We build rectifier and motor-drive stacks in which each switch is squeezed between two heat sinks.
We need a sealed disc thyristor, pressed on both flat faces, for new stacks and as a replacement in those already in service.

1. Rating, fixed by the stacks' nameplates: 1300 V repetitive in both directions and 320 A mean, half-sine, 50 Hz. With both contact faces at 90 °C, the silicon must stay below 125 °C.
2. Fit between the sinks: 21 mm from face to face. The cathode face is 30 mm across and the anode face 31 mm. Both sinks are flat and wider than the device, and must touch only these faces. The cathode sink has a centring pin, 3.5 mm in diameter and 1.3 mm proud. The anode sink has none.
3. Clamp: the stack's spring clamp presses with 7 kN, and with anything from 5.5 to 9 kN over its tolerance and life.
4. Room: the body must fit a 60 mm circle between the clamp bolts. The gate terminal may reach 40 mm from the axis.
5. Outside insulation, from anode to cathode or gate: at least 12 mm over the surface and 7 mm through air.
6. Gate terminal: our fitters solder on a 1.5 mm² lead. The terminal must take a 20 N sideways tug where the lead is attached.
7. Environment: damp, dusty plant rooms, with cold starts from −50 °C. Nothing from outside may reach the silicon during the device's life, and nobody will service it.
8. Quantity: 20,000 a year.
9. Maker: a power-semiconductor firm with machining, presswork, moulding, furnaces, plating, grinding and clean assembly. Its suppliers cover castings, forgings, extrusions, wire goods, glass, technical ceramics, rubber, plastics and processed silicon. It has no diffusion line of its own.

# The design

**What the stack demands**

A half-sine of 320 A mean is 320 × 1.57 = 502 A rms. The current, the heat and up to 9 kN all cross the same two faces, so the device is first of all a column of good conductors. The housing round it must seal and insulate, but must not carry the clamp force. Heights below are counted from the anode face.

**Dry joints instead of solder**

The obvious column is silicon soldered between two copper poles. Copper grows 16.5 ppm/K and silicon about 3. At the edge of a 29 mm contact that is 14.5 × 13.5 × 10⁻⁶ × 100 = 0.020 mm of shear per 100 K, in every load cycle, and solder fatigues under it. The clamp is there anyway, so the copper joints stay dry and slide.

The 34 mm wafer is alloyed to a molybdenum disc, 35 by 1.8 mm, which grows only 5.2 ppm/K. Above it lie a soft silver washer of 0.2 mm, which evens out the contact, and a molybdenum washer of 0.9 mm, which bridges the openings in the cathode pole. Both washers are 29 mm across with a 5 mm window, or 641 mm². The wafer therefore sees 7000 / 641 = 10.9 MPa, and 8.6 to 14.0 MPa over the clamp's range.

The heights add up as 6 (anode pole) + 1.8 + 0.5 (wafer) + 0.2 + 0.9 + 11.6 (cathode pole) = 21 mm. The wafer sits low so that the taller cathode pole has room for the gate contact.

**A housing that lets the column settle**

If both poles were fixed rigidly to the ceramic, part of the clamp force would go through it. Instead the anode pole hangs in a cup of 0.35 mm copper with a free wall and one fold, and the cathode pole hangs in a lid of 0.6 mm copper. The cup's stiffness is estimated at 13 kN/mm, so 0.01 mm of settling loads the ceramic with only about 130 N. Both sheets stay 0.5 mm behind the contact faces, clear of the flat sinks.

**Getting the gate out**

The sinks cover both faces, and the metal rim is at cathode potential. The gate therefore leaves sideways through the ceramic, at height 13.2 mm.

That makes the surface path the hard limit. The ceramic stands from 4 to 16 mm, and only 7.75 mm of plain wall lies between the gate hole and the anode cup. A plain cylinder with 12 mm below the hole would put the hole between 16 and 19 mm, leaving no height for the rim and lid. The wall therefore has three round ribs, up to 49 mm across. The two below the hole lengthen the path to over 14 mm.

**One tube for filling, sealing and the terminal**

The gate tube is Kovar, which expands much like alumina. It measures 2.8 mm outside and 1.8 mm inside. It is open while the housing is brazed and rinsed, and the nitrogen goes in through it. Then it is pinched on the gate wire, resistance welded across the flat and pierced with a 2 mm hole for the lead. A 20 N tug at that hole acts 12.2 mm from the ceramic: 20 × 12.2 / 1.79 mm³ = 136 MPa, about half the yield of annealed Kovar.

**A gate contact with its own spring**

The clamp force must not reach the gate. A headed nickel wire of 0.6 mm stands on the wafer's centre under an alumina plunger, a spring and a plastic cup. They sit in a 7 mm pocket in the cathode pole, with the plunger's foot in the washers' window. Closing the lid shortens the spring from 4.6 to 2.6 mm. At 1.54 N/mm that gives 3.1 N, and five coils of 0.35 mm go solid only at 1.75 mm. The pole lands on the washers and ends the travel, so clamp tolerance does not change the gate force.

The wire leaves through a slot in the pole, inside a PTFE sleeve. A silicone locator ring centres the washers and the pole. Its fork holds the wire in line with the tube, and keeps the pole up unless its slot faces the wire.

**Closing without heat**

By the time the lid goes on, silicone and aluminium contacts are inside. Brazing at about 780 °C would destroy the one and melt the other. A fusion weld on the same circle would melt copper 3.5 mm from the ceramic's brazed edge.

The rims are therefore cold welded. Two ring dies squeeze 1.2 mm of copper to 0.3 mm, a 75 % reduction, on a 50 mm circle. This circle lies just outside the largest rib, so the lower die can press from straight below without touching the ceramic. The lid's skirt centres itself on a ridge in the flange.

**Processes at 20,000 a year**

- **Poles:** turned from oxygen-free copper bar, the cathode pole then slotted. The anode pole's inner face is lapped while loose, because it later lies 10 mm down inside the ceramic.
- **Lid, flange and cup:** blanked and pressed from copper strip. This asks for even thickness, radii and flat braze lands.
- **Insulator:** alumina, pressed isostatically, with ribs and gate hole cut before firing. The ends are ground, and the ends and the gate tube's seat are metallised.
- **Discs and washers:** blanked from sheet; the molybdenum ones are lapped.
- **Small parts:** the plunger is pressed and fired, the plastic cup injection moulded, the locator compression moulded, the spring coiled, and the wire headed and bent.

The silicon is bought as diffused four-layer slices. Strip, bar, tube and wire are ordinary stock. There are no catalogue components.

**Order of assembly**

1. Braze anode pole, cup, insulator, gate tube and flange. Lap the outer face, plate and leak test.
2. Braze the cathode pole into the lid, lap and plate.
3. Alloy wafer to disc, bevel the edge, metallise, coat the edge with silicone and test.
4. Add washers and locator, and lower the set onto the anode pole.
5. Put plunger and sleeve on the wire, feed its tail into the tube, and add spring and plastic cup.
6. Lower the lid and cold weld it.
7. Fill with nitrogen, then pinch, weld and pierce the tube.

**Check against the brief**

- **1300 V:** to be tested. The shortest surface path inside, over the edge coat, is 0.5 + 2.1 + 1.0 = 3.6 mm, in dry nitrogen.
- **320 A mean:** to be tested. The cathode pole's inner face keeps 561 mm² beside pocket and slot: 500 / 561 = 0.9 A/mm².
- **Silicon below 125 °C:** to be tested. An estimated 550 W through 0.045 K/W gives 25 K, so 115 °C. The dry joints are the uncertain part.
- **Fit between sinks:** met. The height is 21 mm and the faces are 30 and 31 mm over their broken edges, each 0.5 mm proud. The pin hole is 3.6 mm across and 2.1 mm deep.
- **Clamp, 5.5 to 9 kN:** 8.6 to 14.0 MPa on the wafer; its effect on contact and life is to be tested.
- **Room:** met, with a 55 mm rim and a terminal reaching 35.5 mm.
- **Outside insulation:** the air path is met, with 8.6 mm at the gate tube, the worst place. The surface path there is over 14 mm along the ceramic, but the tube passes only 0.6 mm from the middle rib. Damp dust could bridge that gap, and also the 1.2 mm between the two lower ribs. That would leave only the way across to the middle rib, round its edge, slantwise across to the lowest rib, round that and down to the cup, 0.6 + 2.8 + 1.5 + 3.4 + 1.8 = 10.1 mm, so the surface path is missed. Before release these two ribs must become thinner and sit lower. At 1.4 mm thick and centred at heights of 6.2 and 9.3 mm, they would leave no gap under 1.5 mm, the least that counts as open in such rooms (IEC 60664-1, pollution degree 3). The path would be the plain wall and the way round both ribs, less what their root radii cut off: 5.0 + 6.8 + 4.4 − 0.9 = 15.3 mm. Thinner ribs chip more easily, so a trial must show that they survive firing and handling. The model still has the thicker, higher ribs.
- **Gate lead:** the 2 mm hole takes a 1.5 mm² conductor: met. The tug is met in the tube by the sum above; its braze is to be tested.
- **Sealing and cold starts:** to be tested. The weak spot is the anode cup. Its strain is estimated at 0.16 % per 100 K between copper and alumina, beyond the yield of soft copper, so its cycle life must be proved.
- **20,000 a year:** the processes suit it; not costed.

One tooling risk remains. The gate tube passes only 2.6 mm below the flange's weld land, so the lower welding die cannot come up as a closed ring. It has to be split and closed round the tube, with at most 2.6 mm of die above it.

design.py (build123d, millimetres) builds the pieces and their assembly, and ends with product, the parts list, where each made piece names the folder of its shop programs. Its other words: bodies: what moves as one, the first standing still; joins: how the copies of a body hold; springs: their two ends; order: each copy with the way it comes from, and how far; set: formed after fitting; part_of: the larger machine; in_place: wound, tied or threaded where it sits; carries: the load of its use; yearly: how many are made in a year; spec: the ratings, loads, sizes and flows of such a product; turn: leaves its place by turning; tools: tool points with their payload; fills: oil, gas, sand, potting or vacuum in a vessel, not drawn.

FILE: design.py
"""Disc press-pack thyristor, 320 A, 1300 V. Heights are counted from the anode face."""
from math import cos, pi, radians, sin, tan

from build123d import *


# Outline
HEIGHT = 21
RIM_D = 55
CATHODE_D, ANODE_D = 30, 31  # the lapped faces that the two heat sinks press on
PROUD = 0.5  # each pole face over its sheet
BRAZE_GAP = 0.2  # on the diameter
EDGE = 0.3

# Insulator
BORE_D = 38
WALL_D = 43
CERAMIC_LOW, CERAMIC_TOP = 4, 16
RIB_DS = (46.6, 49, 45.4)
RIB_Z, RIB_PITCH, RIB_T, ROOT_R = 6.7, 3.7, 2.5, 0.5
SPOT_W, SPOT_DEPTH = 4, 0.2  # the flat that the gate tube's braze ring lies on

# Diaphragm, flange and lid
DIAPHRAGM_T, RIM_T = 0.35, 0.6
BEND_R, DIAPHRAGM_R = 0.9, 0.6  # in the middle of the sheet
BOSS_D, FOLD_D, FOLD_H = 32.6, 35, 0.5
FLANGE_HOLE_D = BORE_D + 0.4
DISH_DS = (45.2, 47.4)
CROWN_D, SLOPE_D, LID_D = 42.6, 46.8, 52.4
SKIRT_D, TROUGH_D, SKIRT_ANGLE = 51.1, 53.2, 35  # the lid's skirt centres it on the ridge inside the flange's trough

# Cold weld: two ring dies squeeze both rims at once, to a quarter of their thickness
WELD_Z, WELD_D, WELD_W, WELD_FLANK = 17.8, 50, 0.4, 15
WELD_WEB, WELD_SPREAD = 0.3, 0.2  # what is left of both sheets, and how far the rims outside it are pushed out

# Current stack: shut in between the poles; its dry joints slide as the copper warms
ANODE_H = 6
BACKING_D, BACKING_T, WAFER_D, WAFER_T = 35, 1.8, 34, 0.5
STEEP_BEVEL, FLAT_BEVEL, FLAT_BEVEL_ANGLE = 0.35, 1.0, 8  # widths of the two bevels, and the slope of the flat one
COAT_D, COAT_H = 30.8, 1.0
CONTACT_D, WINDOW_D, SILVER_T, BUFFER_T = 29, 5, 0.2, 0.9  # both poles and both washers are CONTACT_D across
WAFER_Z = ANODE_H + BACKING_T
SILVER_Z = WAFER_Z + WAFER_T
BUFFER_Z = SILVER_Z + SILVER_T
CATHODE_Z = BUFFER_Z + BUFFER_T

# Cathode pole
PIN_HOLE_D = 3.6  # clears the 3.5 centring pin of a disc clamp; the anode face is plain
PIN_HOLE_DEPTH = 2.1
SEAT_D, SEAT_T = 34, 1.5  # the lid's braze seat
SEAT_Z = HEIGHT - PROUD - RIM_T
POCKET_D, ROOF_Z, LEAD_IN = 7, 17.4, 0.5
SLOT_W, KEYWAY_D, SLOT_Z = 2, 4, 15
PLAY = 0.2  # on the diameter, of washers, pole, key, cup and plunger

# Locator ring
LOCATOR_D, LOCATOR_LIP, LOCATOR_ROOF = 37.2, 0.6, 2  # moulded at its working sizes
FORK_LOW, FORK_TOP, FORK_GAP = 10.2, 14.8, 1

GATE_Z, GATE_REACH = 13.2, 35.5
TUBE_D, TUBE_WALL = 2.8, 0.5  # the tab is a little wider, as a pressed tube spreads
TAB_L, TAB_HOLE_D, TAB_HOLE_AT = 5, 2, 2
TUBE_SEAT_D, TAB_SEAM, PINCH_AT = TUBE_D + 0.1, 0.05, 4.6  # the wire ends PINCH_AT from the tab's tip
TUBE_L = GATE_REACH - BORE_D / 2

# Gate contact
WIRE_D, WIRE_R, HEAD_D, HEAD_H = 0.6, 1.2, 1.2, 0.4
PLUNGER_D, PLUNGER_H, NEST_H, SPRING_SEAT_H = WINDOW_D - PLAY, 5.9, 0.2, 0.4
SPRING_D, SPRING_WIRE, SPRING_COILS, SPRING_FREE, SPRING_FITTED = 3.4, 0.35, 3, 4.6, 2.6  # 3.1 N on the gate
CUP_D, CUP_H, DRAFT, NOTCH_W, NOTCH_H, NOTCH_DRAFT = POCKET_D - PLAY, 7.6, 0.6, 2.1, 4.6, 3
DIMPLE_D, DIMPLE_H, PIP_D = 2, 0.5, 2.5  # the dimple sinks the moulding gate, and the pip under it centres the spring
SLEEVE_D, SLEEVE_BORE, SLEEVE_AT, SLEEVE_L = 1.4, 0.8, 2.5, 9.9  # shut in between plunger and fork
PLUNGER_Z = SILVER_Z + HEAD_H - NEST_H
SPRING_Z = PLUNGER_Z + PLUNGER_H - SPRING_SEAT_H
CUP_Z = ROOF_Z - CUP_H
CUP_DEPTH = SPRING_Z + SPRING_FITTED - CUP_Z
WIRE_RISE, WIRE_RUN = GATE_Z - SILVER_Z, GATE_REACH - PINCH_AT

UP = (Align.CENTER, Align.CENTER, Align.MIN)
GATE_SIDE = (Align.MAX, Align.CENTER)


def washer(outer, inner, height):
    with BuildPart() as part:
        with BuildSketch():
            Circle(outer / 2)
            if inner:
                Circle(inner / 2, mode=Mode.SUBTRACT)
        extrude(amount=height)
    return part.part


def pressing(middle, thickness=RIM_T, radius=BEND_R):
    """A ring of sheet, from the corners (radius, height) of its middle line; it is trimmed upright at the last one."""
    before, edge = map(Vector, middle[-2:])
    with BuildPart() as part:
        with BuildSketch(Plane.XZ):
            with BuildLine():
                FilletPolyline(*middle[:-1], edge + (edge - before).normalized(), radius=radius)
            trace(line_width=thickness)
            Rectangle(2 * edge.X, 3 * HEIGHT, mode=Mode.INTERSECT)
        revolve(axis=Axis.Z)
    return part.part


def make_insulator(stock=0):
    low, top = CERAMIC_LOW - stock, CERAMIC_TOP + stock
    with BuildPart() as part:
        with BuildSketch(Plane.XZ):
            for k, d in enumerate(RIB_DS):
                with Locations((0, RIB_Z + k * RIB_PITCH)):
                    SlotOverall(d, RIB_T)
            with Locations((0, low)):
                Rectangle(WALL_D, top - low, align=(Align.CENTER, Align.MIN))
            with Locations((BORE_D / 2, 0)):
                Rectangle(RIM_D, 2 * HEIGHT, align=(Align.MIN, Align.CENTER), mode=Mode.INTERSECT)
        revolve(axis=Axis.Z)
        on_wall = part.edges().filter_by(GeomType.CIRCLE).filter_by(lambda e: abs(e.radius - WALL_D / 2) < 0.01)
        fillet(on_wall.sort_by(Axis.Z)[1:-1], ROOT_R)
        with Locations(Location((0, 0, GATE_Z), (0, -90, 0))):
            Cylinder(TUBE_SEAT_D / 2, RIM_D, align=UP, mode=Mode.SUBTRACT)
        with BuildSketch(Plane.YZ.offset(SPOT_DEPTH - WALL_D / 2)):
            SlotCenterPoint((0, top), (0, GATE_Z), SPOT_W)
        extrude(amount=-RIM_D, mode=Mode.SUBTRACT)
    return part.part


def make_anode_pole():
    """The diaphragm drops over its body and is brazed on its foot."""
    with BuildPart() as part:
        Cylinder(ANODE_D / 2, PROUD, align=UP)
        Cylinder(CONTACT_D / 2, ANODE_H, align=UP)
        fillet(part.edges().sort_by(Axis.Z)[0], EDGE)
        chamfer(part.edges().sort_by(Axis.Z)[-1], EDGE)
    return part.part


def diaphragm_line():
    """A floor on the pole's foot, a wall and a fold that stand free so that the pole floats, and the land under the insulator."""
    floor, wall, land = PROUD + DIAPHRAGM_T / 2, (BOSS_D - DIAPHRAGM_T) / 2, CERAMIC_LOW - DIAPHRAGM_T / 2
    return [((CONTACT_D + BRAZE_GAP) / 2, floor), (wall, floor), (wall, land + FOLD_H),
            ((FOLD_D - FOLD_H) / 2, land + FOLD_H), ((FOLD_D + FOLD_H) / 2, land), (WALL_D / 2, land)]


def make_diaphragm():
    return pressing(diaphragm_line(), DIAPHRAGM_T, DIAPHRAGM_R)


def cold_welded(middle):
    """A rim as the weld's two dies leave it."""
    inner, outer, nose = (WELD_D - WELD_W) / 2, (WELD_D + WELD_W) / 2, WELD_Z + WELD_WEB / 2
    flank = RIM_T * tan(radians(WELD_FLANK))
    with BuildPart() as part:
        add(pressing(middle))
        with BuildSketch(Plane.XZ):
            Polygon((inner, nose), (outer, nose), (outer + flank, nose + RIM_T), (inner - flank, nose + RIM_T), align=None)
        die = revolve(axis=Axis.Z, mode=Mode.SUBTRACT)
        mirror(die, about=Plane.XY.offset(WELD_Z), mode=Mode.SUBTRACT)
    return part.part


def flange_line(before_weld=False):
    """The land on the insulator, a dish, the weld ridge, the trough and its lip."""
    land, rim, back = CERAMIC_TOP + RIM_T / 2, WELD_Z - RIM_T / 2, WELD_SPREAD * before_weld
    slope = tan(radians(SKIRT_ANGLE))
    trough = rim - slope * (TROUGH_D - SKIRT_D) / 2
    return [(FLANGE_HOLE_D / 2, land), (DISH_DS[0] / 2, land), (DISH_DS[1] / 2, rim), (SKIRT_D / 2 - back, rim),
            (TROUGH_D / 2 - back, trough), (RIM_D / 2 - back, trough + slope * (RIM_D - TROUGH_D) / 2)]


def make_flange():
    return cold_welded(flange_line())


def lid_line(before_weld=False):
    """The crown, a slope, the weld land and the skirt."""
    crown, rim, back = SEAT_Z + RIM_T / 2, WELD_Z + RIM_T / 2, WELD_SPREAD * before_weld
    skirt = SKIRT_D / 2 + RIM_T * tan(radians(SKIRT_ANGLE / 2))
    return [((CATHODE_D + BRAZE_GAP) / 2, crown), (CROWN_D / 2, crown), (SLOPE_D / 2, rim), (skirt - back, rim),
            (LID_D / 2 - back, rim - tan(radians(SKIRT_ANGLE)) * (LID_D / 2 - skirt))]


def make_lid():
    return cold_welded(lid_line())


def make_cathode_pole():
    with BuildPart() as part:
        with BuildSketch(Plane.XZ):
            Polygon((0, ROOF_Z), (POCKET_D / 2, ROOF_Z), (POCKET_D / 2, CATHODE_Z), (CONTACT_D / 2, CATHODE_Z), (CONTACT_D / 2, SEAT_Z - SEAT_T),
                    (SEAT_D / 2, SEAT_Z - SEAT_T), (SEAT_D / 2, SEAT_Z), (CATHODE_D / 2, SEAT_Z), (CATHODE_D / 2, HEIGHT), (PIN_HOLE_D / 2, HEIGHT),
                    (PIN_HOLE_D / 2, HEIGHT - PIN_HOLE_DEPTH), (0, HEIGHT - PIN_HOLE_DEPTH), align=None)
        revolve(axis=Axis.Z)
        inner, *_, outer = (rings.sort_by(SortBy.RADIUS) for rings in part.edges().filter_by(GeomType.CIRCLE).group_by(Axis.Z))
        chamfer(inner[0], LEAD_IN)
        chamfer([inner[-1], outer[-1]], EDGE)
        with BuildSketch(Plane.XY.offset(CATHODE_Z)):  # slot for the wire, and keyway for the locator's fork
            Rectangle(CONTACT_D / 2, SLOT_W, align=GATE_SIDE)
            with Locations((-CONTACT_D / 2, 0)):
                Circle(KEYWAY_D / 2)
        extrude(amount=SLOT_Z - CATHODE_Z, mode=Mode.SUBTRACT)
    return part.part


def make_gate_tube():
    """Along x from the tab's tip. It stays open until the capsule is filled; then it is pinched on the wire, welded right across and pierced."""
    width, taper = pi * (TUBE_D - TUBE_WALL) / 2 + TUBE_WALL, 1.2 * TUBE_D
    with BuildPart() as part:
        with BuildSketch(Plane.YZ):
            SlotOverall(width, 2 * TUBE_WALL)
        extrude(amount=TAB_L)
        with Locations(Plane.YZ.offset(TAB_HOLE_AT + TAB_HOLE_D / 2)):  # the wall swells over the wire
            Cone(TUBE_WALL - 0.1, TUBE_D / 2 - 0.1, TAB_L + taper - TAB_HOLE_AT - TAB_HOLE_D / 2, align=UP)
        for wall, thickness, mode in ((0, 2 * TUBE_WALL, Mode.ADD), (TUBE_WALL, TAB_SEAM, Mode.SUBTRACT)):  # outside, then bore
            with BuildSketch(Plane.YZ.offset(TAB_L)):
                SlotOverall(width - 2 * wall, thickness)
            with BuildSketch(Plane.YZ.offset(TAB_L + taper)) as mouth:
                Circle(TUBE_D / 2 - wall)
            loft(mode=mode)
            extrude(mouth.sketch, amount=TUBE_L - TAB_L - taper, mode=mode)
        with Locations(Plane.YZ.offset(PINCH_AT)):
            Cylinder(WIRE_D / 2, taper, align=UP, mode=Mode.SUBTRACT)
        with Locations((TAB_HOLE_AT, 0)):
            Hole(TAB_HOLE_D / 2)
    return part.part


def make_backing_disc():
    return washer(BACKING_D, 0, BACKING_T)


def wafer_edge():
    """The two bevels that spread the field where the junctions reach the edge."""
    knee = WAFER_D / 2 - STEEP_BEVEL
    return [(WAFER_D / 2, 0), (knee, WAFER_T - FLAT_BEVEL * tan(radians(FLAT_BEVEL_ANGLE))), (knee - FLAT_BEVEL, WAFER_T)]


def make_wafer():
    """Anode below; on top the gate in the centre, and the cathode round it."""
    with BuildPart() as part:
        with BuildSketch(Plane.XZ):
            Polygon((0, 0), *wafer_edge(), (0, WAFER_T), align=None)
        revolve(axis=Axis.Z)
    return part.part


def make_edge_coat():
    """It covers both bevels and laps onto the backing disc."""
    with BuildPart() as part:
        add(washer(BACKING_D, COAT_D, COAT_H))
        add(make_wafer(), mode=Mode.SUBTRACT)
    return part.part


def make_silver_washer():
    return washer(CONTACT_D, WINDOW_D, SILVER_T)


def make_buffer_washer():
    return washer(CONTACT_D, WINDOW_D, BUFFER_T)


def make_locator():
    """A skirt that slips over the backing disc, a roof over the edge coat, and a bore that centres washers and pole.
    Its fork holds the wire in line with the tube, and keeps the cover up until the pole's slot is turned to the wire."""
    outer, skirt, bore = LOCATOR_D / 2, (BACKING_D + PLAY / 2) / 2, (CONTACT_D + PLAY) / 2
    lip, roof, key = bore + LOCATOR_LIP, BACKING_T + COAT_H, KEYWAY_D - PLAY
    with BuildPart() as part:
        with BuildSketch(Plane.XZ) as section:
            Polygon((skirt, 0), (outer, 0), (outer, roof + LOCATOR_ROOF), (bore, roof + LOCATOR_ROOF), (bore, BACKING_T + WAFER_T),
                    (lip, BACKING_T + WAFER_T), (lip, roof), (skirt, roof), align=None)
            chamfer(section.vertices().group_by(Axis.Y)[-1], LEAD_IN)
        revolve(axis=Axis.Z)
        with BuildSketch(Plane.XY.offset(FORK_LOW - ANODE_H)):
            SlotCenterPoint((-outer, 0), (-CONTACT_D / 2, 0), key)
            Circle(outer - LEAD_IN, mode=Mode.INTERSECT)
        extrude(amount=FORK_TOP - FORK_LOW)
        chamfer(part.edges().group_by(Axis.Z)[-1], EDGE)
        with BuildSketch(Plane.YZ):
            SlotCenterPoint((0, FORK_TOP - ANODE_H), (0, GATE_Z - ANODE_H - PLAY), FORK_GAP)
        extrude(amount=-BORE_D, mode=Mode.SUBTRACT)
    return part.part


def cup_notch():
    with BuildPart() as part:
        with BuildSketch():
            Rectangle(CUP_D, NOTCH_W, align=GATE_SIDE)
        extrude(amount=NOTCH_H, taper=NOTCH_DRAFT)
    return part.part


def make_gate_cup():
    """It caps plunger and spring; its notch straddles the wire over the whole stroke of the spring."""
    lean = tan(radians(DRAFT))
    with BuildPart() as part:
        Cone(CUP_D / 2, CUP_D / 2 - lean * CUP_H, CUP_H, align=UP)
        chamfer(part.edges().sort_by(Axis.Z)[-1], LEAD_IN)
        Cone(WINDOW_D / 2 + lean * CUP_DEPTH / 2, WINDOW_D / 2 - lean * CUP_DEPTH / 2, CUP_DEPTH, align=UP, mode=Mode.SUBTRACT)
        add(cup_notch(), mode=Mode.SUBTRACT)
        with Locations((0, 0, CUP_DEPTH - DIMPLE_H)):
            Cone(PIP_D / 2 - EDGE, PIP_D / 2, DIMPLE_H, align=UP)
        with Locations((0, 0, CUP_H - DIMPLE_H)):
            Cone(DIMPLE_D / 2 - DIMPLE_H, DIMPLE_D / 2, DIMPLE_H, align=UP, mode=Mode.SUBTRACT)
    return part.part


def make_plunger():
    """Slit, so that it goes on the bent wire from the side. The wire's head nests below, the spring above; the washers' window centres it."""
    with BuildPart() as part:
        Cylinder(PLUNGER_D / 2, PLUNGER_H, align=UP)
        chamfer(part.edges().filter_by(GeomType.CIRCLE), EDGE / 2)
        Cylinder((HEAD_D + PLAY / 2) / 2, NEST_H, align=UP, mode=Mode.SUBTRACT)
        with Locations((0, 0, PLUNGER_H)):
            Hole((SPRING_D + PLAY) / 2, SPRING_SEAT_H)
        with BuildSketch():
            SlotCenterPoint((-PLUNGER_D / 2, 0), (0, 0), WIRE_D + PLAY / 2)
        extrude(amount=PLUNGER_H, mode=Mode.SUBTRACT)
    return part.part


def make_gate_spring():
    return washer(SPRING_D, SPRING_D - 2 * SPRING_WIRE, SPRING_FITTED)


def make_gate_wire():
    """Up from its head, then straight along the pole's slot and through the gate tube into the pinch."""
    with BuildPart() as part:
        with BuildLine(Plane.XZ):
            FilletPolyline((0, 0), (0, WIRE_RISE), (-WIRE_RUN, WIRE_RISE), radius=WIRE_R)
        with BuildSketch():
            Circle(WIRE_D / 2)
        sweep()
        Cylinder(HEAD_D / 2, HEAD_H, align=UP)
    return part.part


def make_sleeve():
    return washer(SLEEVE_D, SLEEVE_BORE, SLEEVE_L)


if __name__ == "__main__":
    assembly = Compound(children=[
        Location() * make_insulator(),  # Insulator-1
        Location() * make_anode_pole(),  # Anode pole-1
        Location() * make_diaphragm(),  # Anode diaphragm-1
        Location() * make_flange(),  # Weld flange-1
        Location((-GATE_REACH, 0, GATE_Z)) * make_gate_tube(),  # Gate tube-1
        Location() * make_cathode_pole(),  # Cathode pole-1
        Location() * make_lid(),  # Lid-1
        Location((0, 0, ANODE_H)) * make_backing_disc(),  # Backing disc-1
        Location((0, 0, WAFER_Z)) * make_wafer(),  # Wafer-1
        Location((0, 0, WAFER_Z)) * make_edge_coat(),  # Edge coat-1
        Location((0, 0, ANODE_H)) * make_locator(),  # Locator ring-1
        Location((0, 0, SILVER_Z)) * make_silver_washer(),  # Silver washer-1
        Location((0, 0, BUFFER_Z)) * make_buffer_washer(),  # Buffer washer-1
        Location((0, 0, SILVER_Z)) * make_gate_wire(),  # Gate wire-1
        Location((0, 0, PLUNGER_Z)) * make_plunger(),  # Plunger-1
        Location((0, 0, SPRING_Z)) * make_gate_spring(),  # Gate spring-1
        Location((0, 0, CUP_Z)) * make_gate_cup(),  # Gate cup-1
        Location((-SLEEVE_AT, 0, GATE_Z), (0, -90, 0)) * make_sleeve(),  # Wire sleeve-1
    ])

ABOVE = [0, 0, 1]
CLAMP_N = 7000  # straight through poles, washers, wafer and disc: 11 MPa on the wafer
TILT, FEED = 5, WIRE_RUN - BORE_D / 2  # the wire is fed down the open tube at this slant, and the plunger then drops into the window
product = {
    "name": "Disc press-pack thyristor, 320 A, 1300 V",
    "yearly": 20000,
    "part_of": "rectifier stack",
    "pieces": {
        "Insulator": {"folder": "insulator", "material": "ceramic Al2O3", "finish": "#d23c6e glaze"},
        "Anode pole": {"folder": "anode_pole", "material": "copper OFHC", "finish": "nickel"},
        "Anode diaphragm": {"folder": "diaphragm", "material": "copper OFHC", "finish": "nickel"},
        "Weld flange": {"folder": "flange", "material": "copper OFHC", "finish": "nickel", "set": True},
        "Gate tube": {"folder": "gate_tube", "material": "nickel alloy Kovar", "finish": "nickel", "set": True},
        "Cathode pole": {"folder": "cathode_pole", "material": "copper OFHC", "finish": "nickel"},
        "Lid": {"folder": "lid", "material": "copper OFHC", "finish": "nickel", "set": True},
        "Backing disc": {"folder": "backing_disc", "material": "molybdenum", "finish": "molybdenum"},
        "Wafer": {"folder": "wafer", "material": "crystal silicon", "finish": "aluminium"},
        "Edge coat": {"folder": "edge_coat", "material": "silicone", "finish": "green rubber"},
        "Locator ring": {"folder": "locator", "material": "silicone", "finish": "white rubber"},
        "Silver washer": {"folder": "silver_washer", "material": "fine silver", "finish": "silver"},
        "Buffer washer": {"folder": "buffer_washer", "material": "molybdenum", "finish": "molybdenum"},
        "Gate wire": {"folder": "gate_wire", "material": "nickel alloy 200", "finish": "nickel"},
        "Plunger": {"folder": "plunger", "material": "ceramic Al2O3", "finish": "white ceramic"},
        "Gate spring": {"folder": "gate_spring", "material": "stainless steel 304", "finish": "stainless steel"},
        "Gate cup": {"folder": "gate_cup", "material": "PPS-GF40", "finish": "brown plastic"},
        "Wire sleeve": {"folder": "sleeve", "material": "PTFE", "finish": "white plastic"},
    },
    "bodies": {"capsule": []},  # cup and pole slide over the plunger by the spring's stroke once, as the lid closes
    "joins": [
        ["Anode diaphragm-1", "Anode pole-1", "braze"],
        ["Anode diaphragm-1", "Insulator-1", "braze"],
        ["Weld flange-1", "Insulator-1", "braze"],
        ["Gate tube-1", "Insulator-1", "braze"],
        ["Lid-1", "Cathode pole-1", "braze"],
        ["Wafer-1", "Backing disc-1", "braze"],  # alloyed in vacuum with aluminium foil while it is bare and square-edged
        ["Edge coat-1", "Wafer-1", "overmould"],  # dispensed and cured on the bevel, with no mould
        ["Edge coat-1", "Backing disc-1", "overmould"],  # the same bead runs onto the disc's rim
        ["Lid-1", "Weld flange-1", "weld"],  # cold pressure weld: pressed shut without heat
        ["Gate wire-1", "Gate tube-1", "weld"],  # resistance pinch weld from outside, with no flux: the capsule's last seal
    ],
    "springs": [{"copy": "Gate spring-1", "from": ["capsule", [0, 0, SPRING_Z]], "to": ["capsule", [0, 0, SPRING_Z + SPRING_FITTED]]}],
    "order": [
        {"group": "housing", "steps": [
            {"put": ["Anode pole-1"]},
            {"put": ["Anode diaphragm-1"], "from": ABOVE, "travel": 10},
            {"put": ["Insulator-1"], "from": ABOVE, "travel": 10},
            {"put": ["Gate tube-1"], "from": [-1, 0, 0], "travel": 10},
            {"put": ["Weld flange-1"], "from": ABOVE, "travel": 10}]},
        {"put": ["@housing"]},
        {"group": "element", "steps": [
            {"put": ["Backing disc-1"]},
            {"put": ["Wafer-1"], "from": ABOVE, "travel": 5},
            {"put": ["Edge coat-1"], "in_place": "poured"},
            {"put": ["Silver washer-1"], "from": ABOVE, "travel": 5},
            {"put": ["Buffer washer-1"], "from": ABOVE, "travel": 5},
            {"put": ["Locator ring-1"], "from": ABOVE, "travel": 8}]},
        {"put": ["@element"], "from": ABOVE, "travel": 15},  # by a suction pen in the window, with the fork turned to the tube
        {"group": "gate", "steps": [
            {"put": ["Gate wire-1"]},
            {"put": ["Plunger-1"], "path": [[0, 0, HEAD_H], [PLUNGER_D, 0, 0]]},
            {"put": ["Wire sleeve-1"], "from": [-1, 0, 0], "travel": WIRE_RUN}]},
        {"put": ["@gate"], "turn": {"at": [FEED / 2 - WIRE_RUN, 0, SILVER_Z], "axis": [0, -1, 0], "angle": TILT},
         "path": [[(FEED + 1) * cos(radians(TILT)), 0, (FEED + 1) * sin(radians(TILT))], [0, 0, 15]]},
        {"put": ["Gate spring-1"], "from": ABOVE, "travel": 8},
        {"put": ["Gate cup-1"], "from": ABOVE, "travel": 10},
        {"group": "cover", "steps": [
            {"put": ["Cathode pole-1"]},
            {"put": ["Lid-1"], "from": ABOVE, "travel": 5}]},
        {"put": ["@cover"], "from": ABOVE, "travel": 15},
    ],
    "carries": [{"on": ["Cathode pole-1"], "newtons": CLAMP_N}],
    "fills": [{"in": "Insulator-1", "of": "nitrogen gas", "litres": 0.007}],
    "spec": {
        "size": [GATE_REACH + RIM_D / 2, RIM_D, HEIGHT], "grams": 172,
        "volts": 1300, "amps": 320, "hz": 50, "ka": 6, "watts_lost": 550, "cooling": "a clamped sink on each face",
        "celsius": [-50, 125],
        "loads": [{"on": "Gate tube-1", "newtons": 20, "way": [0, 0, -1], "at": [TAB_HOLE_AT - GATE_REACH, 0, GATE_Z]}],  # a tug on the gate lead
        "mates": [["Cathode pole-1", "disc pole 30"], ["Anode pole-1", "disc pole 31"]],
        "swap": {"pull": [0, -1, 0], "grip": "Insulator-1", "release": "the stack's clamp", "live": False, "tools": True},
    },
}
